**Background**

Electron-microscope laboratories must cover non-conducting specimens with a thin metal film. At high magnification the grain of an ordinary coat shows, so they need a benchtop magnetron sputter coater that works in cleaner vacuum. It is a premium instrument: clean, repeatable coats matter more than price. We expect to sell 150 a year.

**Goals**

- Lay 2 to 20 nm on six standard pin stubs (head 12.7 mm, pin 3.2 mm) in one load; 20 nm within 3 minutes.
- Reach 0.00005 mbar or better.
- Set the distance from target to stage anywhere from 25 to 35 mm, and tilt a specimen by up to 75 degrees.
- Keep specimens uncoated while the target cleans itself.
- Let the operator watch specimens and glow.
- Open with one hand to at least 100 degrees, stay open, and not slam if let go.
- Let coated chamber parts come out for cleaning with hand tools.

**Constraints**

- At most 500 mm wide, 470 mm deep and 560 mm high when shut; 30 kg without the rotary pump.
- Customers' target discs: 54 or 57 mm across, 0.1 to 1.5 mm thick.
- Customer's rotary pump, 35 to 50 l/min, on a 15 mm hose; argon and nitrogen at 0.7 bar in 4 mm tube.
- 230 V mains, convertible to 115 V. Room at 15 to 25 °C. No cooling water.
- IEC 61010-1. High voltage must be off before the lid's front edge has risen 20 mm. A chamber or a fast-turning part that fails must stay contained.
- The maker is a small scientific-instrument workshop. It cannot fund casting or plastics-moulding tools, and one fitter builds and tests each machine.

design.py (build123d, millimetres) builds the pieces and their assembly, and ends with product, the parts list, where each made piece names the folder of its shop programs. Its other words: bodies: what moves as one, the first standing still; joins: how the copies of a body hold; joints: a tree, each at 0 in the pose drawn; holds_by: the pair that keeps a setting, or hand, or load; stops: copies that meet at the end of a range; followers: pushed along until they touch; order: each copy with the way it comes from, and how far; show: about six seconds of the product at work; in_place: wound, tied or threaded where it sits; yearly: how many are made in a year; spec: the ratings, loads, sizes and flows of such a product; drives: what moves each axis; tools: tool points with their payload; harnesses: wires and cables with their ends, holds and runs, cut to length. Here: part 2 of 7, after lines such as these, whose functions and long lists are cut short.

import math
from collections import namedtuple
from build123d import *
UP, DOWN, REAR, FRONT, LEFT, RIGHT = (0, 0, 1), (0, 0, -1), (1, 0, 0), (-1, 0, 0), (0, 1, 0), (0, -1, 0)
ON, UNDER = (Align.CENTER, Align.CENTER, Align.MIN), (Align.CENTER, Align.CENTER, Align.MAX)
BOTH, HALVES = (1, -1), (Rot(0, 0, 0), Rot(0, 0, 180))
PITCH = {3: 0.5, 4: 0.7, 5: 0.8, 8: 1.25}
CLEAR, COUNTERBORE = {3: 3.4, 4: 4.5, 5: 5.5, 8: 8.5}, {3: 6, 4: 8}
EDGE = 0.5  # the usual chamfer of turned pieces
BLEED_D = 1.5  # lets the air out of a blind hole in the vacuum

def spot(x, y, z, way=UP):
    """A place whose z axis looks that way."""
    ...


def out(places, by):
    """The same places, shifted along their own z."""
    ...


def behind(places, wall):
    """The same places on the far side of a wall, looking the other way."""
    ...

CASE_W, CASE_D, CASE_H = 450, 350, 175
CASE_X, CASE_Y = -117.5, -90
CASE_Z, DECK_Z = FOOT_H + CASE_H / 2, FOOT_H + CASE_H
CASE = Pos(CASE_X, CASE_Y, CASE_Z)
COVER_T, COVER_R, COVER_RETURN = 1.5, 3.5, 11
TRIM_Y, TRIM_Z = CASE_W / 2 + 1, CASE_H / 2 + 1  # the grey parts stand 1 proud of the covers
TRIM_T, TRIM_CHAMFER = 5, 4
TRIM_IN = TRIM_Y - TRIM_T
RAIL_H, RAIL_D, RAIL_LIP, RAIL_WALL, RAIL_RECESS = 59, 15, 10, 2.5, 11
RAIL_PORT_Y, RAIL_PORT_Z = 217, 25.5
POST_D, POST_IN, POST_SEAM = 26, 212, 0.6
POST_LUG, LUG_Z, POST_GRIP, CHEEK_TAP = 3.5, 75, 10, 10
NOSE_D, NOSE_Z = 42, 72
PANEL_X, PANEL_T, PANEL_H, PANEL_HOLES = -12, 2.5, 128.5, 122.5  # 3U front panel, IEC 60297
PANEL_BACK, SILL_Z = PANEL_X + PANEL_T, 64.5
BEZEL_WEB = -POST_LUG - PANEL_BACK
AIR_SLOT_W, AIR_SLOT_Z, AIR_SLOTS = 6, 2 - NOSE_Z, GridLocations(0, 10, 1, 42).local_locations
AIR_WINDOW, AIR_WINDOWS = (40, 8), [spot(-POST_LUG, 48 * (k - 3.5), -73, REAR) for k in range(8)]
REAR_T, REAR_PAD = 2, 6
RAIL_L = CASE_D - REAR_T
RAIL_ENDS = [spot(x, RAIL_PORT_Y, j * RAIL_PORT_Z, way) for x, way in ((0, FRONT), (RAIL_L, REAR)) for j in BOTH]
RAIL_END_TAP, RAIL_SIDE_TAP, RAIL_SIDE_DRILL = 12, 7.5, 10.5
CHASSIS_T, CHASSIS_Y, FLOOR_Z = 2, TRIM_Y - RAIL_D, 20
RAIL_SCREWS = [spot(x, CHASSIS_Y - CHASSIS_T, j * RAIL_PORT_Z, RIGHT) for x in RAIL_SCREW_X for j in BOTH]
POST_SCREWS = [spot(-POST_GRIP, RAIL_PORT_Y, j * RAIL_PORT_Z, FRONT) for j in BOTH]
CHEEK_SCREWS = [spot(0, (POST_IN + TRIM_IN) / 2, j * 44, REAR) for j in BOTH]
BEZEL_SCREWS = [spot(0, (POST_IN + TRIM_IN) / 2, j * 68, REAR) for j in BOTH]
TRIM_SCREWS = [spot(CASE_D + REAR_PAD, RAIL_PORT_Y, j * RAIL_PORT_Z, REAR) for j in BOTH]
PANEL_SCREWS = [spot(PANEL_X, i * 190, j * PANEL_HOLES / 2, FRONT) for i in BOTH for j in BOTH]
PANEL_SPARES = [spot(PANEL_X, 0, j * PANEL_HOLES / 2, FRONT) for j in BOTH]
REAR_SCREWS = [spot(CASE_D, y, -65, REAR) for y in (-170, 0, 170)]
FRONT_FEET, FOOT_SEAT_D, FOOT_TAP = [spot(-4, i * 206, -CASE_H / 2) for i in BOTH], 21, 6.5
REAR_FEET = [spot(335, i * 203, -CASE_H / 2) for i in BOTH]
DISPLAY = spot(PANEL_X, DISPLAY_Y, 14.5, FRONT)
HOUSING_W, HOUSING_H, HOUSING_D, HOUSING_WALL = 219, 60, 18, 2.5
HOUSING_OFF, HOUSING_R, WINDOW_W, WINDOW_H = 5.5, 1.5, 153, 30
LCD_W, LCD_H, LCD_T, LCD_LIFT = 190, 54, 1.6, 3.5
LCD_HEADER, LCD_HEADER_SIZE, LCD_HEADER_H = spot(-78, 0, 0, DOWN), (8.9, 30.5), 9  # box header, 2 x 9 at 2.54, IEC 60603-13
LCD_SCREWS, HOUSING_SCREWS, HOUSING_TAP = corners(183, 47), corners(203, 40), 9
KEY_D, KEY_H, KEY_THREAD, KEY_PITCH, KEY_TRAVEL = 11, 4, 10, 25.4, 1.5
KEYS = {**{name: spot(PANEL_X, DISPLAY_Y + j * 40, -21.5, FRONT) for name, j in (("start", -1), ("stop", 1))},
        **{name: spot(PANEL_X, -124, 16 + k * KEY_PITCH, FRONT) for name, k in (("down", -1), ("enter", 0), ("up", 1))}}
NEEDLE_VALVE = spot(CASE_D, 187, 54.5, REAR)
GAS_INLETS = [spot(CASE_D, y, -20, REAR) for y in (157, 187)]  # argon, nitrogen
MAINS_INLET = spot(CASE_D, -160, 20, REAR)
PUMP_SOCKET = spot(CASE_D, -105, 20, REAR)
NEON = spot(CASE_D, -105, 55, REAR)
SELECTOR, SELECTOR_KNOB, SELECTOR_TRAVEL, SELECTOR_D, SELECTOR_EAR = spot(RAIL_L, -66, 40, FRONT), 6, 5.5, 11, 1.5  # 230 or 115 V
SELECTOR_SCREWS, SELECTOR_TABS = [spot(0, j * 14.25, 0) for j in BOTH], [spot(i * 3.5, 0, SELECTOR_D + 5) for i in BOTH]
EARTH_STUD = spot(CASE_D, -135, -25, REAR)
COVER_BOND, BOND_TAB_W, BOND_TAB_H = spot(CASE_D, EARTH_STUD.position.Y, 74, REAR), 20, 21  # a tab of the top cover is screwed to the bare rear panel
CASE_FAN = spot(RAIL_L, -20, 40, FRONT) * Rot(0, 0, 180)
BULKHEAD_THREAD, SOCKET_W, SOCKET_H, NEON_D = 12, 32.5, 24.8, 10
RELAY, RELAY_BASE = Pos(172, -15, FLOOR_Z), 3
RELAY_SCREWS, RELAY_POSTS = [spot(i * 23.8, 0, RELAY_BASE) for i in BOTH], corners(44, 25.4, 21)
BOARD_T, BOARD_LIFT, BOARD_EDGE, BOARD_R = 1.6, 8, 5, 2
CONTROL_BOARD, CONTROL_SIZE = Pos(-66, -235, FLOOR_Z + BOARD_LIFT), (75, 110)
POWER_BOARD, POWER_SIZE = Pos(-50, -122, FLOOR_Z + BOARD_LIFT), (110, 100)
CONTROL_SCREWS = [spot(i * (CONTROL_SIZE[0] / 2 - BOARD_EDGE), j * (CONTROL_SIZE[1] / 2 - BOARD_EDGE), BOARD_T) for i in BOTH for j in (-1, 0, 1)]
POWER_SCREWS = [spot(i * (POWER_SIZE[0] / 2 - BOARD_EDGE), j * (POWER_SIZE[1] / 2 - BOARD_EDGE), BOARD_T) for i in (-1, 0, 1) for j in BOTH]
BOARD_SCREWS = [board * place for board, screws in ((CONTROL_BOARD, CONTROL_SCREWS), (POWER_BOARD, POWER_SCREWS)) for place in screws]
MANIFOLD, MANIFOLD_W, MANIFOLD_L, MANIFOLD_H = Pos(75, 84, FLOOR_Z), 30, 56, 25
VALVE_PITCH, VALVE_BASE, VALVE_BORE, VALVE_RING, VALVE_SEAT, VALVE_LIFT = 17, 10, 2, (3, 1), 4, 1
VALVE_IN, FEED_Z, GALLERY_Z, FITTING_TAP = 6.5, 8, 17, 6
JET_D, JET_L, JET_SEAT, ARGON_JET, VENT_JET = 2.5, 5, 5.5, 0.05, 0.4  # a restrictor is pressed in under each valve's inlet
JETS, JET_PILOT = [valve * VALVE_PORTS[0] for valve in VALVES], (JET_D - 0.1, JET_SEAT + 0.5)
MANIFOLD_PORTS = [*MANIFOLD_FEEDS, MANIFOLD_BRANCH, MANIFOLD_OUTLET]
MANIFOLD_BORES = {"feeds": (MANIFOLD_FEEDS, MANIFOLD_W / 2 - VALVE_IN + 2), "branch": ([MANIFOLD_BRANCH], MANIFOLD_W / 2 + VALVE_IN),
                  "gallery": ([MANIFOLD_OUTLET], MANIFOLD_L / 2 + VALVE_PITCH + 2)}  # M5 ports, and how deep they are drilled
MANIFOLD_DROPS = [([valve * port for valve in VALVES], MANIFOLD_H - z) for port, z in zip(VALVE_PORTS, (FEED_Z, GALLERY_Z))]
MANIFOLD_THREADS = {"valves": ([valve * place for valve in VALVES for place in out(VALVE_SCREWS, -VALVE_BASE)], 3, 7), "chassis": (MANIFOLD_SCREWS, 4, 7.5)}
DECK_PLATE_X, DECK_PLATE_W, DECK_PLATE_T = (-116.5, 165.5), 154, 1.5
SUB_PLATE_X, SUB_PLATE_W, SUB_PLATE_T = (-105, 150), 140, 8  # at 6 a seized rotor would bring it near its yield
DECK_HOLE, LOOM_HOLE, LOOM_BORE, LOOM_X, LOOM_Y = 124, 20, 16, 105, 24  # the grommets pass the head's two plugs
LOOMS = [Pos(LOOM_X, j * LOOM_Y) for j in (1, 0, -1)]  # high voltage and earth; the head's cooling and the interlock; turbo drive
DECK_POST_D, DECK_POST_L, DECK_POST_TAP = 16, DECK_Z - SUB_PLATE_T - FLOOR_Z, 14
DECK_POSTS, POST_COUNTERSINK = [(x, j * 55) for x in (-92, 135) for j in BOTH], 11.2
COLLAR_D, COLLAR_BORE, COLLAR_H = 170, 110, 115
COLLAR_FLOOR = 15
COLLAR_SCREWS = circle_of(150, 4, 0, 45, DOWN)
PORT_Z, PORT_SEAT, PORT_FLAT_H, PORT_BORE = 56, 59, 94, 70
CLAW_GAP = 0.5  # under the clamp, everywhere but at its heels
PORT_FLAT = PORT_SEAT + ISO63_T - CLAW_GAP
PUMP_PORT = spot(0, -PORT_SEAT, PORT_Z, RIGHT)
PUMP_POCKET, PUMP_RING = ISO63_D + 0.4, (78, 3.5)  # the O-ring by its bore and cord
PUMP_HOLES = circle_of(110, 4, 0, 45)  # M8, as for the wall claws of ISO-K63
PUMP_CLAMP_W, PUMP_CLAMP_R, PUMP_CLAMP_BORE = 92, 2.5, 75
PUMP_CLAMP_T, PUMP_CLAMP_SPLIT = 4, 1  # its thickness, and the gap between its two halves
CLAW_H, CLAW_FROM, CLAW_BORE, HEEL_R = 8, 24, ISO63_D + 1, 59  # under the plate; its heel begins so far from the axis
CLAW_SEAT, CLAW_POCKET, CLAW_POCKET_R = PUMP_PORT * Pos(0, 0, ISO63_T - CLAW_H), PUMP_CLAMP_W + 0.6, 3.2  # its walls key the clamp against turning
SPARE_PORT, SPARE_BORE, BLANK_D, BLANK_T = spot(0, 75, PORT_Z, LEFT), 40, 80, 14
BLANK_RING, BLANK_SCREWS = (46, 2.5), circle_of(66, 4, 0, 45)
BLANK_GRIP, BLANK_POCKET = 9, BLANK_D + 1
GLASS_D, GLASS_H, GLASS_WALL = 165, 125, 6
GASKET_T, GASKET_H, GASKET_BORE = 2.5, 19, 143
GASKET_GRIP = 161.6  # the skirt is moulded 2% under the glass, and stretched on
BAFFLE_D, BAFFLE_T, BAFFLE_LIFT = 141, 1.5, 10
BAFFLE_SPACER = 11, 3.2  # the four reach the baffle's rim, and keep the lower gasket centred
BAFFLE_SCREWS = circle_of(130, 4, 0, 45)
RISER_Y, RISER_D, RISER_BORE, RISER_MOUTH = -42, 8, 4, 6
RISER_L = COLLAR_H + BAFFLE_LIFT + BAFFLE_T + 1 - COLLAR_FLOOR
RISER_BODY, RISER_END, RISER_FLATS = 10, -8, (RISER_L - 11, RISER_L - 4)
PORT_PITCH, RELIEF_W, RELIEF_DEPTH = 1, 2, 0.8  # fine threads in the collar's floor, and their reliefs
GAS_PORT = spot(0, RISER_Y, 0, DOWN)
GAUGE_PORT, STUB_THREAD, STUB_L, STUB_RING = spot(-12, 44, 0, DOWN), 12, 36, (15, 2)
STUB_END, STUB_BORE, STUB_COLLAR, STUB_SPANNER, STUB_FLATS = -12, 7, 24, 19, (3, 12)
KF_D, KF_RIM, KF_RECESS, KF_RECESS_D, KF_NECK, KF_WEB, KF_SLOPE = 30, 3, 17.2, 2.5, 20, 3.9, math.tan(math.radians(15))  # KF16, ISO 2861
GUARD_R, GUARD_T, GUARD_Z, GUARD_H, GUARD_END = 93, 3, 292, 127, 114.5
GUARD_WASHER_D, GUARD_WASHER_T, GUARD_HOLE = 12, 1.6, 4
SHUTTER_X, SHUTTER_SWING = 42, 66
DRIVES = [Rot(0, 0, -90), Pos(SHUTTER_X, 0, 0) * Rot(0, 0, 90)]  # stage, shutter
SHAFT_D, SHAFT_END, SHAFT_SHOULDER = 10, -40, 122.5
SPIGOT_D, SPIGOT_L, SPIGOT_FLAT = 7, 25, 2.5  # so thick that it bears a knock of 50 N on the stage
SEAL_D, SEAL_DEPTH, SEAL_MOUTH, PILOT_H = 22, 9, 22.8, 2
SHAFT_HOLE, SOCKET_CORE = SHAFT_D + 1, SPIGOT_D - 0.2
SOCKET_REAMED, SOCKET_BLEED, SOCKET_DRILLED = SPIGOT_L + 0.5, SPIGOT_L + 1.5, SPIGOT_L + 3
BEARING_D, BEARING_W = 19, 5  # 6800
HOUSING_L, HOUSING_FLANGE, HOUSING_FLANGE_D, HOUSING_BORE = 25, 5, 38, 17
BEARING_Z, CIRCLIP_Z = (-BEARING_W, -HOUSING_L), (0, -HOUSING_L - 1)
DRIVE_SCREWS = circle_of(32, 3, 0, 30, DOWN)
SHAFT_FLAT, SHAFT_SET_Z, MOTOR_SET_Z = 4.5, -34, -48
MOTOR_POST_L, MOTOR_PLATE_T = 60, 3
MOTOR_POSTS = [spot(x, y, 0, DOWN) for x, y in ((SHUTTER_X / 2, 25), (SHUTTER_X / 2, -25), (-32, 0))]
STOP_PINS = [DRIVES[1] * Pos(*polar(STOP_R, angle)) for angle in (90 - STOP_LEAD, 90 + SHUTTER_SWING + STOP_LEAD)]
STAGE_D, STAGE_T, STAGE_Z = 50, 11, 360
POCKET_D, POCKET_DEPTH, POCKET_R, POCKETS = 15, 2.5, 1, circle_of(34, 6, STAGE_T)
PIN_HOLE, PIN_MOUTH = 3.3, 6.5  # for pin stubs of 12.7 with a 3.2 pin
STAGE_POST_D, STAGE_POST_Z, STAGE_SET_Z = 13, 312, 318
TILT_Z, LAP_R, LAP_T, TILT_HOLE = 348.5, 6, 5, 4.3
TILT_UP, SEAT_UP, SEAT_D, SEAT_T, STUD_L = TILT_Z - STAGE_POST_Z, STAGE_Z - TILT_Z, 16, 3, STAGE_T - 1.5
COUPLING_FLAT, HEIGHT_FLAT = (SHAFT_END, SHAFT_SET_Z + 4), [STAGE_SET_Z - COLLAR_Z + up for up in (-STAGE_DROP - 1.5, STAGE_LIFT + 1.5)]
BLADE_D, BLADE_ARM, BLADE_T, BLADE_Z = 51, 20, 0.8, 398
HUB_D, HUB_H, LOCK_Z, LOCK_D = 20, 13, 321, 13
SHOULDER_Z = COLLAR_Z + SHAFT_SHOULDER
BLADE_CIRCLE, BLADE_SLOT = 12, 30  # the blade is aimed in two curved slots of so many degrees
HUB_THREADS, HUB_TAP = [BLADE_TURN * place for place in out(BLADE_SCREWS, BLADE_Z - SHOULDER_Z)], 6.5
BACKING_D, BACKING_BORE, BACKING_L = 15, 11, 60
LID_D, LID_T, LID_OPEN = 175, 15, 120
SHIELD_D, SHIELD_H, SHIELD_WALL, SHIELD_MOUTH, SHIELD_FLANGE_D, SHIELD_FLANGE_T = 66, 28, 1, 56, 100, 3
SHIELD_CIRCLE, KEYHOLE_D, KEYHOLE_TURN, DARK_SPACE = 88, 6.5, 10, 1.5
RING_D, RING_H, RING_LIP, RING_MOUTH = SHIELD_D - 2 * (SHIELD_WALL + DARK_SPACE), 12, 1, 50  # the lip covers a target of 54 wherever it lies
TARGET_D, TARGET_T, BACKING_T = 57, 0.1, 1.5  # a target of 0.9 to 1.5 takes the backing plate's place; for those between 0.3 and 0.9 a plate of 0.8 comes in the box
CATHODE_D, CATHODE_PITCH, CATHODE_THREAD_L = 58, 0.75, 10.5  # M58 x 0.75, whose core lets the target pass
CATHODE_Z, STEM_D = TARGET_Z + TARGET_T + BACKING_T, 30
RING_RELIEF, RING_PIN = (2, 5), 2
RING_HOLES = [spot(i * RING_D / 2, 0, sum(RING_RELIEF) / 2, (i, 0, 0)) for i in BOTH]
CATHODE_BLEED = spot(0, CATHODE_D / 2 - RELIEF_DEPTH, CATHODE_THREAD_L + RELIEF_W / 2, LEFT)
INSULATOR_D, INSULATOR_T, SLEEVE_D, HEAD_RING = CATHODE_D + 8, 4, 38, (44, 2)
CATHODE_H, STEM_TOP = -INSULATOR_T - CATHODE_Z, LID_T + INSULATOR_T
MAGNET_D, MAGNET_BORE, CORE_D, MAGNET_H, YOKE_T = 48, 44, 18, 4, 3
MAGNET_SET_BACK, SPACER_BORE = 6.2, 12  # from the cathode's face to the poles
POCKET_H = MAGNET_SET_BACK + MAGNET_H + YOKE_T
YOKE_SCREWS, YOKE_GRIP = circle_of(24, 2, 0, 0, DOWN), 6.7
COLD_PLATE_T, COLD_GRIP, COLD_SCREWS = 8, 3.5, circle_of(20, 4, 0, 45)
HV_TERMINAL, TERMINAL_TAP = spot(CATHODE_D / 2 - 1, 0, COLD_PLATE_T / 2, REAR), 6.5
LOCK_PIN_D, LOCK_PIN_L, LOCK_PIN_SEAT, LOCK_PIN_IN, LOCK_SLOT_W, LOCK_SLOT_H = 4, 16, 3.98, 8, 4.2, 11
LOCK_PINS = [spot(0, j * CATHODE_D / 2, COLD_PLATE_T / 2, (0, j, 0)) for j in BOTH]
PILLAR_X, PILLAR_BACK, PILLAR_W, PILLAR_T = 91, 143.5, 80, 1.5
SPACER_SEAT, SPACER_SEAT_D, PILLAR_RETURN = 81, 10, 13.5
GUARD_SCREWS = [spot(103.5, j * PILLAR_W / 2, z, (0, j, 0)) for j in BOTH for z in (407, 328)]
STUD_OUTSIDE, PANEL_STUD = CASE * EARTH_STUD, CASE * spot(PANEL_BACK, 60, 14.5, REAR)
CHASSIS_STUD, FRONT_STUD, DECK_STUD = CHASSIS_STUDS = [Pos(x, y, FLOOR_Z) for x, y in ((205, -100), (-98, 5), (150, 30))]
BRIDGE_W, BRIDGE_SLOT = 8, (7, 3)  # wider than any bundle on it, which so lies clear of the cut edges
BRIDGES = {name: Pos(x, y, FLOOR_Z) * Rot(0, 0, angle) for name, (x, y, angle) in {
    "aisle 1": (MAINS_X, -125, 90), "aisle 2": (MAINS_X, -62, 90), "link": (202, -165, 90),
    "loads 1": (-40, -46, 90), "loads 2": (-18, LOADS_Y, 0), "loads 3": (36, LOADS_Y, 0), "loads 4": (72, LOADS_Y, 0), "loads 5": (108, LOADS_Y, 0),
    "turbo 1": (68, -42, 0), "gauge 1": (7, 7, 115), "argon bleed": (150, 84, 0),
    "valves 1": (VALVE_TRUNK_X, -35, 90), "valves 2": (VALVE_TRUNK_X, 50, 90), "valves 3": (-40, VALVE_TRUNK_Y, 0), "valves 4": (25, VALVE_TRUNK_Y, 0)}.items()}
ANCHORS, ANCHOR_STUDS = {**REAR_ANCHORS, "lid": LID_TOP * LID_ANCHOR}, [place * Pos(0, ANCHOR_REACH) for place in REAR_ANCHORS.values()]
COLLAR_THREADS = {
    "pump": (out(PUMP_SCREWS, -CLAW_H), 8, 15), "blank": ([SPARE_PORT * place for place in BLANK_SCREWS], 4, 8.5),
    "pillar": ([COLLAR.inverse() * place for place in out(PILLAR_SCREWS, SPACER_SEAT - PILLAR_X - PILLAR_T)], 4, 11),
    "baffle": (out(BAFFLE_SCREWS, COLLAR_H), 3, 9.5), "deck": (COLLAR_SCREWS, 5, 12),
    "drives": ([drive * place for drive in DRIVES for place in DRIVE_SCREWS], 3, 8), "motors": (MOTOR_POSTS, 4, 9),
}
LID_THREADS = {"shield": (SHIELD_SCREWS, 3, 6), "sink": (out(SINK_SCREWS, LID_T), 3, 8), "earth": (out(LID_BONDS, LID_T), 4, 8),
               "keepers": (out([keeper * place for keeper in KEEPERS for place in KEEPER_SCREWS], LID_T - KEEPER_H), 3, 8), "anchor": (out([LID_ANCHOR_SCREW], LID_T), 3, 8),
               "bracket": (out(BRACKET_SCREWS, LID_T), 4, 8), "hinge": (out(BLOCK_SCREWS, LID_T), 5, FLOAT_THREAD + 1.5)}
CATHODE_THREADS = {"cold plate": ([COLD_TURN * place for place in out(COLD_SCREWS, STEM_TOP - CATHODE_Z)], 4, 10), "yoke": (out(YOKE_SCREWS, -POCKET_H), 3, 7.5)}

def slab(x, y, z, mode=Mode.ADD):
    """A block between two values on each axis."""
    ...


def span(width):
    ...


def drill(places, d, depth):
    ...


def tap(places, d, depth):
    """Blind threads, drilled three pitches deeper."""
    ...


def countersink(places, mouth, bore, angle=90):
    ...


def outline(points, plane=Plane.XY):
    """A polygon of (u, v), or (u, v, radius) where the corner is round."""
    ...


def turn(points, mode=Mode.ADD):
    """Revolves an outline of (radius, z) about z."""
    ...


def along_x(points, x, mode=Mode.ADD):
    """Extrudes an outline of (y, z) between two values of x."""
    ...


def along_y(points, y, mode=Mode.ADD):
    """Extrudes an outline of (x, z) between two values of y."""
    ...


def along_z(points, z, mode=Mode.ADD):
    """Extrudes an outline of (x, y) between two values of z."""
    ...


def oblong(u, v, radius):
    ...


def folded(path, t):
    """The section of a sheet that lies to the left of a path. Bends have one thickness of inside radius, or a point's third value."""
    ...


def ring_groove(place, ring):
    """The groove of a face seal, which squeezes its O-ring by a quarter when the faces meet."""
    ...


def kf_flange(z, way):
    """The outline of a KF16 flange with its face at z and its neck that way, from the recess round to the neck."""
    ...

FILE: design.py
def sleeve(d, bore, length):
    with BuildPart() as part:
        Cylinder(d / 2, length, align=ON)
        if bore:
            Cylinder(bore / 2, length, align=ON, mode=Mode.SUBTRACT)
    return part.part


# ---- Case

def make_chassis():
    floor, to_case = FLOOR_Z - CASE_Z, CASE.inverse()
    under = floor - CHASSIS_T
    with BuildPart() as chassis:
        along_x(folded([(-CHASSIS_Y, 34), (-CHASSIS_Y, under), (CHASSIS_Y, under), (CHASSIS_Y, 34)], CHASSIS_T), (10, RAIL_L - 2 * CHASSIS_T - 2))
        along_y(folded([(RAIL_L - 20, under), (RAIL_L, under), (RAIL_L, under + 22)], CHASSIS_T), span(370))  # flange for the rear panel
        along_y(folded([(4, under + 22), (4, under), (24, under)], CHASSIS_T), span(410))  # stiffens the floor under the deck posts
        drill([Rot(turned, 0, 0) * place for turned in (0, 180) for place in RAIL_SCREWS], CLEAR[4], CHASSIS_T)
        drill(out(REAR_SCREWS, -REAR_T), CLINCH_HOLE[3], CHASSIS_T)
        drill([to_case * spot(x, y, FLOOR_Z) for x, y in DECK_POSTS], CLEAR[5], CHASSIS_T)
        drill([to_case * place for place in UNIT_SCREWS], CLEAR[4], CHASSIS_T)
        drill([to_case * RELAY * place for place in out(RELAY_SCREWS, -RELAY_BASE)], CLINCH_HOLE[4], CHASSIS_T)
        drill([to_case * place for place in out(BOARD_SCREWS, -BOARD_T - BOARD_LIFT)], CLINCH_HOLE[3], CHASSIS_T)
        drill([to_case * place for place in CHASSIS_STUDS], 4, CHASSIS_T)
        with BuildSketch(*[to_case * place for place in BRIDGES.values()]), GridLocations(0, BRIDGE_W + BRIDGE_SLOT[1], 1, 2):  # tie bridges
            SlotOverall(*BRIDGE_SLOT)
        extrude(amount=-CHASSIS_T, mode=Mode.SUBTRACT)
    return chassis.part


def make_side_rail():
    top = RAIL_H / 2
    groove = top + COVER_T + 0.4  # takes the cover's return
    half = [(RAIL_RECESS, top - 8), (2 * RAIL_WALL, top - 8), (2 * RAIL_WALL, top - RAIL_WALL), (RAIL_WALL, top - RAIL_WALL), (RAIL_WALL, top - RAIL_LIP),
            (0, top - RAIL_LIP), (0, top), (RAIL_D - RAIL_WALL, top), (RAIL_D - RAIL_WALL, groove), (7, groove), (7, groove + RAIL_WALL), (RAIL_D, groove + RAIL_WALL)]
    with BuildPart() as rail:
        along_x([(TRIM_Y - depth, j * z, 0.4) for j in BOTH for depth, z in half[::j]], (0, RAIL_L))
        tap(RAIL_ENDS, 4, RAIL_END_TAP)
        drill(out(RAIL_SCREWS, -CHASSIS_T), 4, RAIL_SIDE_TAP)  # M4
        drill(out(RAIL_SCREWS, -CHASSIS_T), 4 - PITCH[4], RAIL_SIDE_DRILL)
    return rail.part


def make_corner_post():
    with BuildPart() as post:
        along_x([(y, j * z) for j in BOTH for y, z in [(TRIM_Y, TRIM_Z - TRIM_CHAMFER), (TRIM_Y - TRIM_CHAMFER, TRIM_Z), (TRIM_IN, TRIM_Z)][::j]], (-POST_D, 0))
        half = [(0, LUG_Z), (-POST_LUG, LUG_Z), (-POST_LUG, 53, 3), (PANEL_X, 53, 3), (PANEL_X, SILL_Z - 0.1), (-POST_D, SILL_Z - 0.1)]  # seats of the bezels
        along_y([(x, j * z, *radius) for j in BOTH for x, z, *radius in half[::j]], (POST_IN, TRIM_IN))
        along_z([(-POST_D, TRIM_Y), (POST_SEAM - POST_D, TRIM_Y), (-POST_D, TRIM_Y - POST_SEAM)], span(2 * TRIM_Z), Mode.SUBTRACT)  # seam to the cheek
        drill(POST_SCREWS, CLEAR[4], POST_D)
        drill(out(POST_SCREWS, POST_D), COUNTERBORE[4], POST_D)
        drill(CHEEK_SCREWS, CLEAR[3], POST_D)
        drill(BEZEL_SCREWS, CLEAR[3], POST_LUG)
    return post.part


def bevelled_plate(half):
    """The outer plate of a cheek or rear trim, from the upper half of its outline, bevelled like the corner post."""
    full = [[(x, j * (z - less)) for j in BOTH for x, z in half[::j]] for less in (0, TRIM_CHAMFER)]
    along_y(full[0], (TRIM_IN, TRIM_Y - TRIM_CHAMFER))
    loft([outline(full[0], Plane.XZ.offset(TRIM_CHAMFER - TRIM_Y)), outline(full[1], Plane.XZ.offset(-TRIM_Y))], ruled=True)


def make_cheek():
    with BuildPart() as cheek:
        bevelled_plate([(-POST_D, TRIM_Z), (-NOSE_D, NOSE_Z + 2)])
        slab((-NOSE_D, -POST_D), (POST_IN, TRIM_IN), span(2 * SILL_Z - 0.2))
        tap(out(CHEEK_SCREWS, -POST_D), 3, CHEEK_TAP)
    return cheek.part


def make_rear_trim():
    tip, waist = CASE_D + 14.5, CASE_D + 8.5
    with BuildPart() as trim:
        bevelled_plate([(CASE_D, CASE_H / 2), (CASE_D + 7, CASE_H / 2), (tip, 75)])
        along_y([(tip, 49.5), (waist, 41, 3), (waist, -41, 3), (tip, -49.5)], (TRIM_IN, TRIM_Y), Mode.SUBTRACT)
        slab((CASE_D, CASE_D + REAR_PAD), (200, TRIM_IN), span(166))
        drill(TRIM_SCREWS, CLEAR[4], REAR_PAD)
    return trim.part


def bezel_threads(j):
    holes = out(PANEL_SCREWS + PANEL_SPARES, -PANEL_T) + [Rot(turned, 0, 0) * place for turned in (0, 180) for place in out(BEZEL_SCREWS, -POST_LUG)]
    return [place for place in holes if j * place.position.Z > 0]


def bezel_bar(j):
    """The extruded bar above (1) or below (-1) the front panel, with its threads."""
    wall, step, ledge = 3, -35.5, CASE_H / 2 - COVER_T - 0.2
    skin = [(0, TRIM_Z), (-POST_D, TRIM_Z, 2), (-NOSE_D, NOSE_Z, 1), (-NOSE_D, SILL_Z + wall), (step, SILL_Z + wall), (step, SILL_Z), (PANEL_BACK, SILL_Z), (PANEL_BACK, 57),
            (-POST_LUG, 57), (-POST_LUG, LUG_Z + 2.5), (0, LUG_Z + 2.5), (0, ledge - wall), (7, ledge - wall), (7, ledge), (0, ledge)]
    void = [(PANEL_BACK, 78), (-15, TRIM_Z - wall), (1.3 - POST_D, TRIM_Z - wall), (wall - NOSE_D, SILL_Z + 2 * wall), (step + wall, SILL_Z + 2 * wall),
        (step + wall, SILL_Z + wall), (PANEL_BACK, SILL_Z + wall)]
    along_y([(x, j * z, *radius) for x, z, *radius in skin], span(2 * TRIM_IN))
    along_y([(x, j * z) for x, z in void], span(2 * TRIM_IN), Mode.SUBTRACT)
    drill(bezel_threads(j), 3, BEZEL_WEB)  # M3


def make_upper_bezel():
    with BuildPart() as bezel:
        bezel_bar(1)
    return bezel.part


def make_lower_bezel():
    with BuildPart() as bezel:
        bezel_bar(-1)
        with BuildSketch(Plane((-NOSE_D, 0, AIR_SLOT_Z))), Locations(*AIR_SLOTS):
            SlotOverall(2 * (NOSE_D - POST_D), AIR_SLOT_W)
        extrude(amount=-TRIM_Z - AIR_SLOT_Z, mode=Mode.SUBTRACT)
        with BuildSketch(*AIR_WINDOWS):  # lead the air through the web
            SlotOverall(*AIR_WINDOW)
        extrude(amount=-BEZEL_WEB, mode=Mode.SUBTRACT)
        drill(FRONT_FEET, FOOT_SEAT_D, TRIM_Z - CASE_H / 2)
        tap(behind(FRONT_FEET, 0), 4, FOOT_TAP)
    return bezel.part


def cover_shell(j):
    """The folded cover above (1) or below (-1) the rails."""
    y, top, edge = CASE_W / 2, CASE_H / 2, RAIL_H / 2
    section = folded([(y - COVER_RETURN, edge), (y, edge), (y, top, COVER_R), (-y, top, COVER_R), (-y, edge), (COVER_RETURN - y, edge)], COVER_T)
    along_x([(u, j * v, *radius) for u, v, *radius in section], (0, CASE_D))


def make_top_cover():
    with BuildPart() as cover:
        cover_shell(1)
        slot = oblong((-10, SUB_PLATE_X[1] + 2 - CASE_X), [y - CASE_Y for y in span(SUB_PLATE_W + 2)], 5)  # passes the sub-plate
        along_z(slot, (CASE_H / 2 - COVER_T, CASE_H / 2), Mode.SUBTRACT)
        under, middle = CASE_H / 2 - COVER_T, COVER_BOND.position.Y
        slab((CASE_D - 2 * COVER_T, CASE_D), [middle + y for y in span(BOND_TAB_W + 2 * COVER_T)], (under, CASE_H / 2), Mode.SUBTRACT)
        along_y(folded([(CASE_D - 10, under), (CASE_D, under), (CASE_D, CASE_H / 2 - BOND_TAB_H)], COVER_T), [middle + y for y in span(BOND_TAB_W)])  # earth tab, left unpainted
        drill(out([COVER_BOND], COVER_T), CLEAR[4], COVER_T)
    return cover.part


def make_bottom_cover():
    with BuildPart() as cover:
        cover_shell(-1)
        drill(out(REAR_FEET, COVER_T), CLINCH_HOLE[4], COVER_T)
    return cover.part


def make_front_panel():
    with BuildPart() as panel:
        along_x(oblong(span(2 * POST_IN - 0.6), span(PANEL_H), 1), (PANEL_X, PANEL_BACK))
        drill(PANEL_SCREWS + PANEL_SPARES + [DISPLAY * place for place in HOUSING_SCREWS], CLEAR[3], PANEL_T)
        drill(KEYS.values(), KEY_THREAD + 0.2, PANEL_T)
        drill([CASE.inverse() * PANEL_STUD], 4, PANEL_T)  # for the earth stud behind the display
        drill([DISPLAY * place for place in LCD_SCREWS], CLINCH_HOLE[3], PANEL_T)
        with Locations(DISPLAY * LCD_HEADER):
            Box(*[size + 2 for size in LCD_HEADER_SIZE], PANEL_T, align=ON, mode=Mode.SUBTRACT)  # passes the display's header
    return panel.part


def make_display_housing():
    with BuildPart() as housing:
        along_z(oblong([HOUSING_OFF + x for x in span(HOUSING_W)], span(HOUSING_H), 2), (0, HOUSING_D))
        fillet(housing.edges().group_by(Axis.Z)[-1], HOUSING_R)
        along_z(oblong(span(LCD_W + 4), span(HOUSING_H - 2 * HOUSING_WALL), 3.5), (0, HOUSING_D - HOUSING_WALL), Mode.SUBTRACT)
        along_z(oblong(span(WINDOW_W), span(WINDOW_H), 1.1), (0, HOUSING_D), Mode.SUBTRACT)  # the window's corners are round
        tap(behind(HOUSING_SCREWS, 0), 3, HOUSING_TAP)
    return housing.part

def make_rear_panel():
    with BuildPart() as panel:
        along_x(oblong(span(2 * TRIM_IN + 2), (4 - CASE_H / 2, CASE_H / 2 - COVER_T - 0.2), 4), (RAIL_L, CASE_D))
        for i in BOTH:
            for j in BOTH:
                slab((RAIL_L, CASE_D), (i * (CHASSIS_Y + 2.5), i * TRIM_Y), (j * (RAIL_PORT_Z - 2.5), j * (RAIL_H / 2 + 3.5)), Mode.SUBTRACT)  # passes a trim screw and a cover's return
        drill(REAR_SCREWS + [SELECTOR * place for place in behind(SELECTOR_SCREWS, REAR_T)], CLEAR[3], REAR_T)
        drill([COVER_BOND], CLINCH_HOLE[4], REAR_T)
        slab((RAIL_L, CASE_D), [COVER_BOND.position.Y + y for y in span(BOND_TAB_W + 4)], (CASE_H / 2 - 4, CASE_H / 2), Mode.SUBTRACT)  # passes the bend of the cover's tab
        drill([EARTH_STUD, *behind([CASE_FAN * place for place in FAN_SCREWS], REAR_T)], CLEAR[4], REAR_T)
        drill([NEEDLE_VALVE, *GAS_INLETS], BULKHEAD_THREAD + 0.2, REAR_T)
        drill([NEON], NEON_D, REAR_T)
        drill([CASE.inverse() * place for place in ANCHOR_STUDS], 3, REAR_T)
        for place, size in ((MAINS_INLET, (INLET_CUT_W, INLET_CUT_H)), (PUMP_SOCKET, (SOCKET_W, SOCKET_H)),
                            (*behind([SELECTOR], REAR_T), (SELECTOR_KNOB + 1, SELECTOR_KNOB + SELECTOR_TRAVEL + 1))):
            with Locations(place):
                Box(*size, REAR_T, align=UNDER, mode=Mode.SUBTRACT)
        with BuildSketch(Plane(CASE_FAN)):  # grille
            for k, length in enumerate((24, 38, 44, 46, 44, 38, 24)):
                with Locations((0, 6.2 * (k - 3))):
                    SlotOverall(length, 4)
        extrude(amount=-REAR_T, mode=Mode.SUBTRACT)
    return panel.part


def make_deck_post():
    with BuildPart() as post:
        Cylinder(DECK_POST_D / 2, DECK_POST_L, align=ON)
        chamfer(post.edges().filter_by(GeomType.CIRCLE), EDGE)
        tap([spot(0, 0, DECK_POST_L), spot(0, 0, 0, DOWN)], 5, DECK_POST_TAP)
    return post.part


def sub_plate_blank():
    with BuildPart() as plate:
        along_z(oblong(SUB_PLATE_X, span(SUB_PLATE_W), 5), (0, SUB_PLATE_T))
        drill([spot(0, 0, SUB_PLATE_T)], DECK_HOLE, SUB_PLATE_T)
        drill(out(LOOMS, SUB_PLATE_T), LOOM_HOLE, SUB_PLATE_T)
        drill(COLLAR_SCREWS, CLEAR[5], SUB_PLATE_T)
    return plate.part


def make_sub_plate():
    with BuildPart() as plate:
        add(sub_plate_blank())
        with Locations(*[(x, y, SUB_PLATE_T) for x, y in DECK_POSTS]):
            CounterSinkHole(CLEAR[5] / 2, POST_COUNTERSINK / 2, counter_sink_angle=90)
    return plate.part


def make_deck_plate():
    with BuildPart() as plate:
        along_z(oblong(DECK_PLATE_X, span(DECK_PLATE_W), 1), (0, DECK_PLATE_T))
        drill([spot(0, 0, DECK_PLATE_T)], DECK_HOLE, DECK_PLATE_T)
        along_z(oblong([LOOM_X + x for x in span(LOOM_Y)], span(3 * LOOM_Y), 10), (0, DECK_PLATE_T), Mode.SUBTRACT)  # round the grommets
        drill(COLLAR_SCREWS, CLEAR[5], DECK_PLATE_T)
    return plate.part


# ---- Gas and boards

def make_manifold():
    with BuildPart() as manifold:
        Box(MANIFOLD_W, MANIFOLD_L, MANIFOLD_H, align=ON)
        for ports, depth in MANIFOLD_BORES.values():
            drill(ports, 5 - PITCH[5], depth)
        drill(MANIFOLD_PORTS, 5, FITTING_TAP)  # M5
        for ports, depth in MANIFOLD_DROPS:
            drill(ports, VALVE_BORE, depth)
        drill(JETS, *JET_PILOT)
        drill(JETS, JET_D, JET_SEAT)  # H7
        for threads in MANIFOLD_THREADS.values():
            tap(*threads)
    return manifold.part


def bare_board(size, screws):
    with BuildPart() as board:
        along_z(oblong(span(size[0]), span(size[1]), BOARD_R), (0, BOARD_T))
        drill(screws, 3.2, BOARD_T)
    return board.part


def make_control_board():
    return bare_board(CONTROL_SIZE, CONTROL_SCREWS)


def make_power_board():
    return bare_board(POWER_SIZE, POWER_SCREWS)


# ---- Chamber

def through_wall(port, bore):
    """How deep a side port goes until it is open all round."""
    return math.ceil(abs(port.position.Y) - math.sqrt(COLLAR_BORE**2 - bore**2) / 2) + 1


def collar_blank():
    with BuildPart() as blank:
        turn([(0, 0), (COLLAR_D / 2, 0), (COLLAR_D / 2, COLLAR_H), (COLLAR_BORE / 2, COLLAR_H), (COLLAR_BORE / 2, COLLAR_FLOOR, 2), (0, COLLAR_FLOOR)])
        chamfer(blank.edges().group_by(Axis.Z)[-1] + blank.edges().group_by(Axis.Z)[0], EDGE)
    return blank.part


def make_collar():
    seats, seals = COLLAR_THREADS["pillar"][0], behind(DRIVES, 0)
    with BuildPart() as collar:
        add(collar_blank())
        slab(span(COLLAR_D), (-COLLAR_D / 2, -PORT_FLAT), [PORT_Z + z for z in span(PORT_FLAT_H)], Mode.SUBTRACT)
        for port, pocket, bore, ring in ((PUMP_PORT, PUMP_POCKET, PORT_BORE, PUMP_RING), (SPARE_PORT, BLANK_POCKET, SPARE_BORE, BLANK_RING)):  # the first takes an ISO-K63 flange
            drill(behind([port], 0), pocket, COLLAR_D / 2)
            drill([port], bore, through_wall(port, bore))
            ring_groove(port, ring)
        extrude(outline(oblong(span(CLAW_POCKET), span(CLAW_POCKET), CLAW_POCKET_R), Plane(CLAW_SEAT)), CLAW_H, dir=RIGHT, mode=Mode.SUBTRACT)
        drill(behind(seats, 0), SPACER_SEAT_D, COLLAR_D / 2 - SPACER_SEAT)
        drill(seals, SEAL_D, SEAL_DEPTH)  # H8, for shaft seals to DIN 3760
        countersink(seals, SEAL_MOUTH, SEAL_D, 60)
        drill(seals, SHAFT_HOLE, COLLAR_FLOOR)
        drill([GAUGE_PORT], STUB_THREAD, COLLAR_FLOOR)  # M12 x 1
        ring_groove(GAUGE_PORT, STUB_RING)
        drill([GAS_PORT], RISER_D, COLLAR_FLOOR)  # M8 x 1
        for threads in COLLAR_THREADS.values():
            tap(*threads)
    return collar.part


def pump_clamp_blank():
    with BuildPart() as blank:
        along_z(oblong((PUMP_CLAMP_SPLIT / 2, PUMP_CLAMP_W / 2), span(PUMP_CLAMP_W), PUMP_CLAMP_R), (-CLAW_H, PUMP_CLAMP_T))
        Hole(PUMP_CLAMP_BORE / 2)
    return blank.part


def make_pump_clamp():
    """Half of the plate that lies round the pump's neck, with the two claws that press its flange into the collar."""
    claws = (-CLAW_H, 0)
    with BuildPart() as clamp:
        add(pump_clamp_blank())
        drill([Location()], CLAW_BORE, CLAW_H)
        slab(span(2 * CLAW_FROM), span(PUMP_CLAMP_W), claws, Mode.SUBTRACT)
        slab(span(PUMP_CLAMP_W), span(2 * CLAW_FROM), claws, Mode.SUBTRACT)
        with Locations((0, 0, -CLAW_H)):
            Box(2 * HEEL_R, 2 * HEEL_R, CLAW_GAP, rotation=(0, 0, 45), align=ON, mode=Mode.SUBTRACT)  # leaves the heels
        drill(out(PUMP_HOLES, PUMP_CLAMP_T), CLEAR[8], PUMP_CLAMP_T + CLAW_H)
    return clamp.part


def make_port_blank():
    with BuildPart() as blank:
        Cylinder(BLANK_D / 2, BLANK_T, align=ON)
        chamfer(blank.edges().filter_by(GeomType.CIRCLE), 2 * EDGE)
        with Locations(*out(BLANK_SCREWS, BLANK_T)):
            CounterBoreHole(CLEAR[4] / 2, COUNTERBORE[4] / 2, BLANK_T - BLANK_GRIP)
    return blank.part


def make_glass():
    return sleeve(GLASS_D, GLASS_D - 2 * GLASS_WALL, GLASS_H)


def make_gasket():
    outer, grip = GLASS_D / 2 + GASKET_T, GASKET_GRIP / 2
    with BuildPart() as gasket:
        turn([(GASKET_BORE / 2, 0, 0.8), (outer, 0, 1), (outer, GASKET_H, 1), (grip, GASKET_H), (grip, GASKET_T), (GASKET_BORE / 2, GASKET_T)])
    return gasket.part


def make_guard():
    with BuildPart() as guard:
        with BuildSketch() as plan:
            for radius, width, end, mode in ((GUARD_R, PILLAR_W + 2 * GUARD_T, GUARD_END, Mode.ADD), (GUARD_R - GUARD_T, PILLAR_W, GUARD_END + 1, Mode.SUBTRACT)):
                Circle(radius, mode=mode)
                Rectangle(end, width, align=(Align.MIN, Align.CENTER), mode=mode)
            for y, radius in ((PILLAR_W / 2 + GUARD_T, GUARD_T), (PILLAR_W / 2, 2 * GUARD_T)):
                fillet([v for v in plan.vertices() if abs(abs(v.Y) - y) < 0.01 and 0 < v.X < GUARD_R], radius)
        extrude(amount=GUARD_H)
        drill([Pos(0, 0, -GUARD_Z) * place for place in out(GUARD_SCREWS, GUARD_T)], GUARD_HOLE, GUARD_T)
    return guard.part


def make_baffle():
    with BuildPart() as baffle:
        Cylinder(BAFFLE_D / 2, BAFFLE_T, align=ON)
        drill(out(BAFFLE_SCREWS, BAFFLE_T), CLEAR[3], BAFFLE_T)
        drill(out(DRIVES, BAFFLE_T), 17, BAFFLE_T)
        drill([spot(0, RISER_Y, BAFFLE_T)], RISER_D + 1, BAFFLE_T)
    return baffle.part


def make_baffle_spacer():
    return sleeve(*BAFFLE_SPACER, BAFFLE_LIFT)


def threaded_end(d, end):
    """The outline of a fine thread under a shoulder at z = 0, from its relief to its tip."""
    r, root = d / 2, d / 2 - RELIEF_DEPTH
    return [(root, 0), (root, -RELIEF_W), (r, -RELIEF_W), (r, end + RELIEF_DEPTH), (root, end)]


def make_gas_riser():
    bore, r, body, neck = RISER_BORE / 2, RISER_D / 2, RISER_BODY / 2, RISER_FLATS[1]
    with BuildPart() as riser:
        turn([(bore, RISER_L), (r - EDGE, RISER_L), (r, RISER_L - EDGE), (r, neck), (body, neck), (body, 0), *threaded_end(RISER_D, RISER_END), (bore, RISER_END)])
        countersink([spot(0, 0, RISER_L)], RISER_MOUTH, RISER_BORE)
        for j in BOTH:
            slab(span(RISER_BODY), (j * r, j * body), RISER_FLATS, Mode.SUBTRACT)  # for an 8 spanner
    return riser.part


def make_gauge_stub():
    bore, collar = STUB_BORE / 2, STUB_COLLAR / 2
    with BuildPart() as stub:
        turn([(bore, STUB_L - KF_RECESS_D), *kf_flange(STUB_L, -1), (KF_NECK / 2, STUB_FLATS[1]), (collar, STUB_FLATS[1] - 3), (collar, 0),
              *threaded_end(STUB_THREAD, STUB_END), (bore, STUB_END)])
        for j in BOTH:
            slab(span(KF_NECK), (j * STUB_SPANNER / 2, j * KF_NECK), STUB_FLATS, Mode.SUBTRACT)
    return stub.part


def make_backing_tube():
    bore, shoulder = BACKING_BORE / 2, 7
    with BuildPart() as tube:
        turn([(bore, KF_RECESS_D), *kf_flange(0, 1), (KF_NECK / 2, shoulder), (BACKING_D / 2, shoulder), (BACKING_D / 2, BACKING_L - 0.8), (BACKING_D / 2 - 0.8, BACKING_L), (bore, BACKING_L)])
    return tube.part


# ---- Stage and shutter with their drives

def make_drive_housing():
    seat, pilot, bore, lead = BEARING_D / 2 - 0.005, SEAL_D / 2 - 0.02, HOUSING_BORE / 2, 0.3  # seats M7
    flange, body = HOUSING_FLANGE_D / 2, 12.5
    with BuildPart() as housing:
        turn([(seat, PILOT_H), (pilot, PILOT_H), (pilot, 0), (flange, 0), (flange, -HOUSING_FLANGE), (body, -HOUSING_FLANGE), (body, -HOUSING_L), (seat, -HOUSING_L),
              (seat, BEARING_W - HOUSING_L), (bore, BEARING_W - HOUSING_L), (bore, -BEARING_W), (seat, -BEARING_W)])
        chamfer(housing.edges().group_by(Axis.Z)[-1] + housing.edges().group_by(Axis.Z)[0], lead)
        drill(out(DRIVE_SCREWS, HOUSING_FLANGE), CLEAR[3], HOUSING_FLANGE)
    return housing.part


def make_drive_shaft():
    r, spigot, top = SHAFT_D / 2, SPIGOT_D / 2 - 0.02, SHAFT_SHOULDER + SPIGOT_L
    with BuildPart() as shaft:
        turn([(0, SHAFT_END), (r - EDGE, SHAFT_END), (r, SHAFT_END + EDGE), (r, SHAFT_SHOULDER - 2), (r - 0.8, SHAFT_SHOULDER), (spigot, SHAFT_SHOULDER),
              (spigot, top - EDGE), (spigot - EDGE, top), (0, top)])  # the taper leads the seal's lip on
        for z in CIRCLIP_Z:
            turn([(4.8, z - 0.05), (r, z - 0.05), (r, z + 1.05), (4.8, z + 1.05)], Mode.SUBTRACT)  # DIN 471 groove
        slab(span(SHAFT_D), (SHAFT_FLAT, r), COUPLING_FLAT, Mode.SUBTRACT)
        slab((-r, -SPIGOT_FLAT), span(SPIGOT_D), HEIGHT_FLAT, Mode.SUBTRACT)  # its ends stop the stage's set screw
    return shaft.part


def make_motor_plate():
    with BuildPart() as plate:
        half = [(-39, 23), (6, 23), (14, 31), (SHUTTER_X + 29, 31)]  # narrower beside the gauge
        along_z([(x, j * y, 5) for j in BOTH for x, y in half[::j]], (0, MOTOR_PLATE_T))
        drill(out(DRIVES, MOTOR_PLATE_T), MOTOR_BOSS + 0.3, MOTOR_PLATE_T)
        drill(MOTOR_SCREWS, CLEAR[3], MOTOR_PLATE_T)
        drill(MOTOR_POSTS + behind(STOP_PINS, 0), CLEAR[4], MOTOR_PLATE_T)
    return plate.part


def spigot_socket(d):
    """The reamed, vented socket that sits on a drive shaft's spigot, in a foot of that diameter."""
    mouth = [spot(0, 0, 0, DOWN)]
    drill(mouth, SPIGOT_D, SOCKET_REAMED)
    drill(mouth, SOCKET_CORE, SOCKET_DRILLED)
    countersink(mouth, SPIGOT_D + 2 * EDGE, SPIGOT_D, 60)
    drill([spot(0, d / 2, SOCKET_BLEED, LEFT)], BLEED_D, d / 2)


def make_stage_post():
    r, top = STAGE_POST_D / 2, TILT_UP + LAP_T
    with BuildPart() as post:
        Cylinder(r, top, align=ON)
        chamfer(post.edges().filter_by(GeomType.CIRCLE), EDGE)
        slab(span(STAGE_POST_D), (0, r), (TILT_UP - LAP_R, top), Mode.SUBTRACT)  # half lap; its step stops the knuckle
        spigot_socket(STAGE_POST_D)
        drill([spot(0, 0, TILT_UP, LEFT)], 4, r)  # M4
        drill([spot(0, r, STAGE_SET_Z - STAGE_POST_Z, LEFT)], 3, r)  # M3
    return post.part


def knuckle_blank():
    stud, root, relief, top = 2.5, 1.9, SEAT_UP + 2 * PITCH[5], SEAT_UP + STUD_L  # M5
    with BuildPart() as blank:
        turn([(0, -LAP_R), (SEAT_D / 2, -LAP_R), (SEAT_D / 2, SEAT_UP), (root, SEAT_UP), (root, relief), (stud, relief), (stud, top - stud + root), (root, top), (0, top)])
    return blank.part


def make_stage_knuckle():
    r, root = LAP_R, SEAT_UP - SEAT_T
    with BuildPart() as knuckle:
        add(knuckle_blank())
        split(bisect_by=Plane.XY.offset(root))
        along_y([(-r, -r), (r, -r, r), (r, root), (-r, root)], (0, LAP_T))  # its foot stops the stage level, its side upright
        drill([spot(0, LAP_T, 0, LEFT)], TILT_HOLE, LAP_T)
    return knuckle.part


def make_stage():
    with BuildPart() as pocket:
        Cylinder(POCKET_D / 2, POCKET_DEPTH, align=UNDER)
        fillet(pocket.edges().group_by(Axis.Z)[0], POCKET_R)
    with BuildPart() as stage:
        Cylinder(STAGE_D / 2, STAGE_T, align=ON)
        Hole(2.5)  # M5
        with Locations(*POCKETS):
            add(pocket.part, mode=Mode.SUBTRACT)
        drill(POCKETS, PIN_HOLE, STAGE_T)
        countersink(out(POCKETS, -POCKET_DEPTH), PIN_MOUTH, PIN_HOLE)
    return stage.part


def make_shutter_post():
    top, foot, rod = BLADE_Z - SHOULDER_Z, SOCKET_DRILLED + 2, SHAFT_D / 2
    with BuildPart() as post:
        turn([(0, 0), (LOCK_D / 2, 0), (LOCK_D / 2, foot), (rod, foot + 3), (rod, top - HUB_H, 0.5), (HUB_D / 2, top - HUB_H), (HUB_D / 2, top), (0, top)])
        chamfer(post.edges().group_by(Axis.Z)[-1] + post.edges().group_by(Axis.Z)[0], EDGE)
        spigot_socket(LOCK_D)
        drill([spot(0, -LOCK_D / 2, LOCK_Z - SHOULDER_Z, RIGHT)], 3, LOCK_D / 2)  # M3
        tap(HUB_THREADS, 3, HUB_TAP)
        drill(HUB_THREADS, BLEED_D, HUB_H + 1)
    return post.part


def make_shutter_blade():
    with BuildPart() as blade:
        with BuildSketch() as plan:
            SlotCenterPoint((SHUTTER_X / 2, 0), (0, 0), BLADE_ARM)
            with Locations((SHUTTER_X, 0)):
                Circle(BLADE_D / 2)
            fillet(plan.vertices().filter_by_position(Axis.X, 1, SHUTTER_X), 6)
            with BuildLine(mode=Mode.PRIVATE):
                track = CenterArc((0, 0), BLADE_CIRCLE / 2, -BLADE_SLOT, BLADE_SLOT)
            with Locations(*HALVES):
                SlotArc(track, CLEAR[3], mode=Mode.SUBTRACT)
        extrude(amount=BLADE_T)
    return blade.part


# ---- Lid and sputter head

def make_lid():
    with BuildPart() as lid:
        Cylinder(LID_D / 2, LID_T, align=ON)
        Hole(SLEEVE_D / 2)
        chamfer(lid.edges().filter_by(GeomType.CIRCLE), EDGE)
        ring_groove(spot(0, 0, 0, DOWN), HEAD_RING)
        for threads in LID_THREADS.values():
            tap(*threads)
    return lid.part


def make_shield():
    r, inner = SHIELD_D / 2, SHIELD_D / 2 - SHIELD_WALL
    with BuildPart() as shield:
        turn([(inner, 0), (SHIELD_FLANGE_D / 2, 0), (SHIELD_FLANGE_D / 2, -SHIELD_FLANGE_T), (r, -SHIELD_FLANGE_T), (r, -SHIELD_H, 0.8), (SHIELD_MOUTH / 2, -SHIELD_H),
              (SHIELD_MOUTH / 2, SHIELD_WALL - SHIELD_H), (inner, SHIELD_WALL - SHIELD_H)])
        with BuildSketch():  # keyholes
            for k in range(4):
                with BuildLine(mode=Mode.PRIVATE):
                    track = CenterArc((0, 0), SHIELD_CIRCLE / 2, 90 * k, KEYHOLE_TURN)
                SlotArc(track, CLEAR[3])
            with PolarLocations(SHIELD_CIRCLE / 2, 4, KEYHOLE_TURN):
                Circle(KEYHOLE_D / 2)
        extrude(amount=-SHIELD_FLANGE_T, mode=Mode.SUBTRACT)
    return shield.part


def make_retaining_ring():
    thread, seat, relief = CATHODE_D / 2, (CATHODE_D - CATHODE_PITCH) / 2, CATHODE_D / 2 + 0.1
    with BuildPart() as ring:
        turn([(RING_MOUTH / 2 + 0.6, 0), (RING_D / 2, 0, 0.6), (RING_D / 2, RING_H, 0.6), (thread, RING_H), (thread, RING_RELIEF[1]), (relief, RING_RELIEF[1]), (relief, RING_RELIEF[0]),
              (seat, RING_RELIEF[0]), (seat, RING_LIP), (RING_MOUTH / 2, RING_LIP), (RING_MOUTH / 2, 0.6)])  # the seat centres the target
        drill(RING_HOLES, RING_PIN, RING_D / 2)  # for a pin spanner; they vent the thread
    return ring.part


def make_backing_plate():
    return sleeve(TARGET_D, 0, BACKING_T)

def make_cathode():
    r, root, pocket, top = CATHODE_D / 2, CATHODE_D / 2 - RELIEF_DEPTH, MAGNET_D / 2 + 0.1, STEM_TOP - CATHODE_Z
    relief = CATHODE_THREAD_L + RELIEF_W
    with BuildPart() as cathode:
        turn([(0, POCKET_H), (pocket, POCKET_H), (pocket, 0.3), (pocket + 0.3, 0), (r - EDGE, 0), (r, EDGE), (r, CATHODE_THREAD_L), (root, CATHODE_THREAD_L), (root, relief), (r, relief),
              (r, CATHODE_H), (STEM_D / 2, CATHODE_H), (STEM_D / 2, top - EDGE), (STEM_D / 2 - EDGE, top), (0, top)])
        drill([CATHODE_BLEED], BLEED_D, r - pocket)
        for threads in CATHODE_THREADS.values():
            tap(*threads)
    return cathode.part


def make_yoke():
    with BuildPart() as yoke:
        Cylinder(MAGNET_D / 2, YOKE_T, align=ON)
        chamfer(yoke.edges().group_by(Axis.Z)[-1], EDGE)
        drill(YOKE_SCREWS, CLEAR[3], YOKE_T)
    return yoke.part


def make_magnet_spacer():  # centres both magnets, and backs the backing plate over the track
    height = POCKET_H - YOKE_T
    with BuildPart() as spacer:
        Cylinder(MAGNET_BORE / 2 - 0.15, height, align=UNDER)
        Hole(SPACER_BORE / 2)
        drill([Location()], CORE_D + 0.2, MAGNET_H + 0.5)
        chamfer(spacer.edges().group_by(Axis.Z)[-1] + spacer.edges().group_by(Axis.Z)[0], 0.3)
        with Locations(*out(YOKE_SCREWS, height)):
            CounterBoreHole(CLEAR[3] / 2, COUNTERBORE[3] / 2, height - YOKE_GRIP)
    return spacer.part


def make_lower_insulator():
    bore, r, top = STEM_D / 2 + 0.05, SLEEVE_D / 2 - 0.05, LID_T + 1.5
    with BuildPart() as insulator:
        turn([(bore, EDGE - INSULATOR_T), (bore + EDGE, -INSULATOR_T), (RING_D / 2, -INSULATOR_T), (RING_D / 2, 0), (r, 0), (r, top - EDGE), (r - EDGE, top), (bore, top)])
        ring_groove(spot(0, 0, -INSULATOR_T, DOWN), HEAD_RING)
    return insulator.part


def make_upper_insulator():
    with BuildPart() as insulator:
        Cylinder(INSULATOR_D / 2, INSULATOR_T, align=ON)
        Hole(STEM_D / 2 + 0.05)
        drill([spot(0, 0, 0, DOWN)], SLEEVE_D + 0.1, 2)  # laps the sleeve, for creepage
    return insulator.part


def make_cold_plate():
    with BuildPart() as plate:
        Cylinder(CATHODE_D / 2, COLD_PLATE_T, align=ON)
        with Locations(*out(COLD_SCREWS, COLD_PLATE_T)):
            CounterBoreHole(CLEAR[4] / 2, COUNTERBORE[4] / 2, COLD_PLATE_T - COLD_GRIP)
        slab((HV_TERMINAL.position.X, CATHODE_D), span(CATHODE_D), (0, COLD_PLATE_T), Mode.SUBTRACT)
        tap([HV_TERMINAL], 3, TERMINAL_TAP)
        drill(LOCK_PINS, LOCK_PIN_SEAT, LOCK_PIN_IN + 1)
    return plate.part
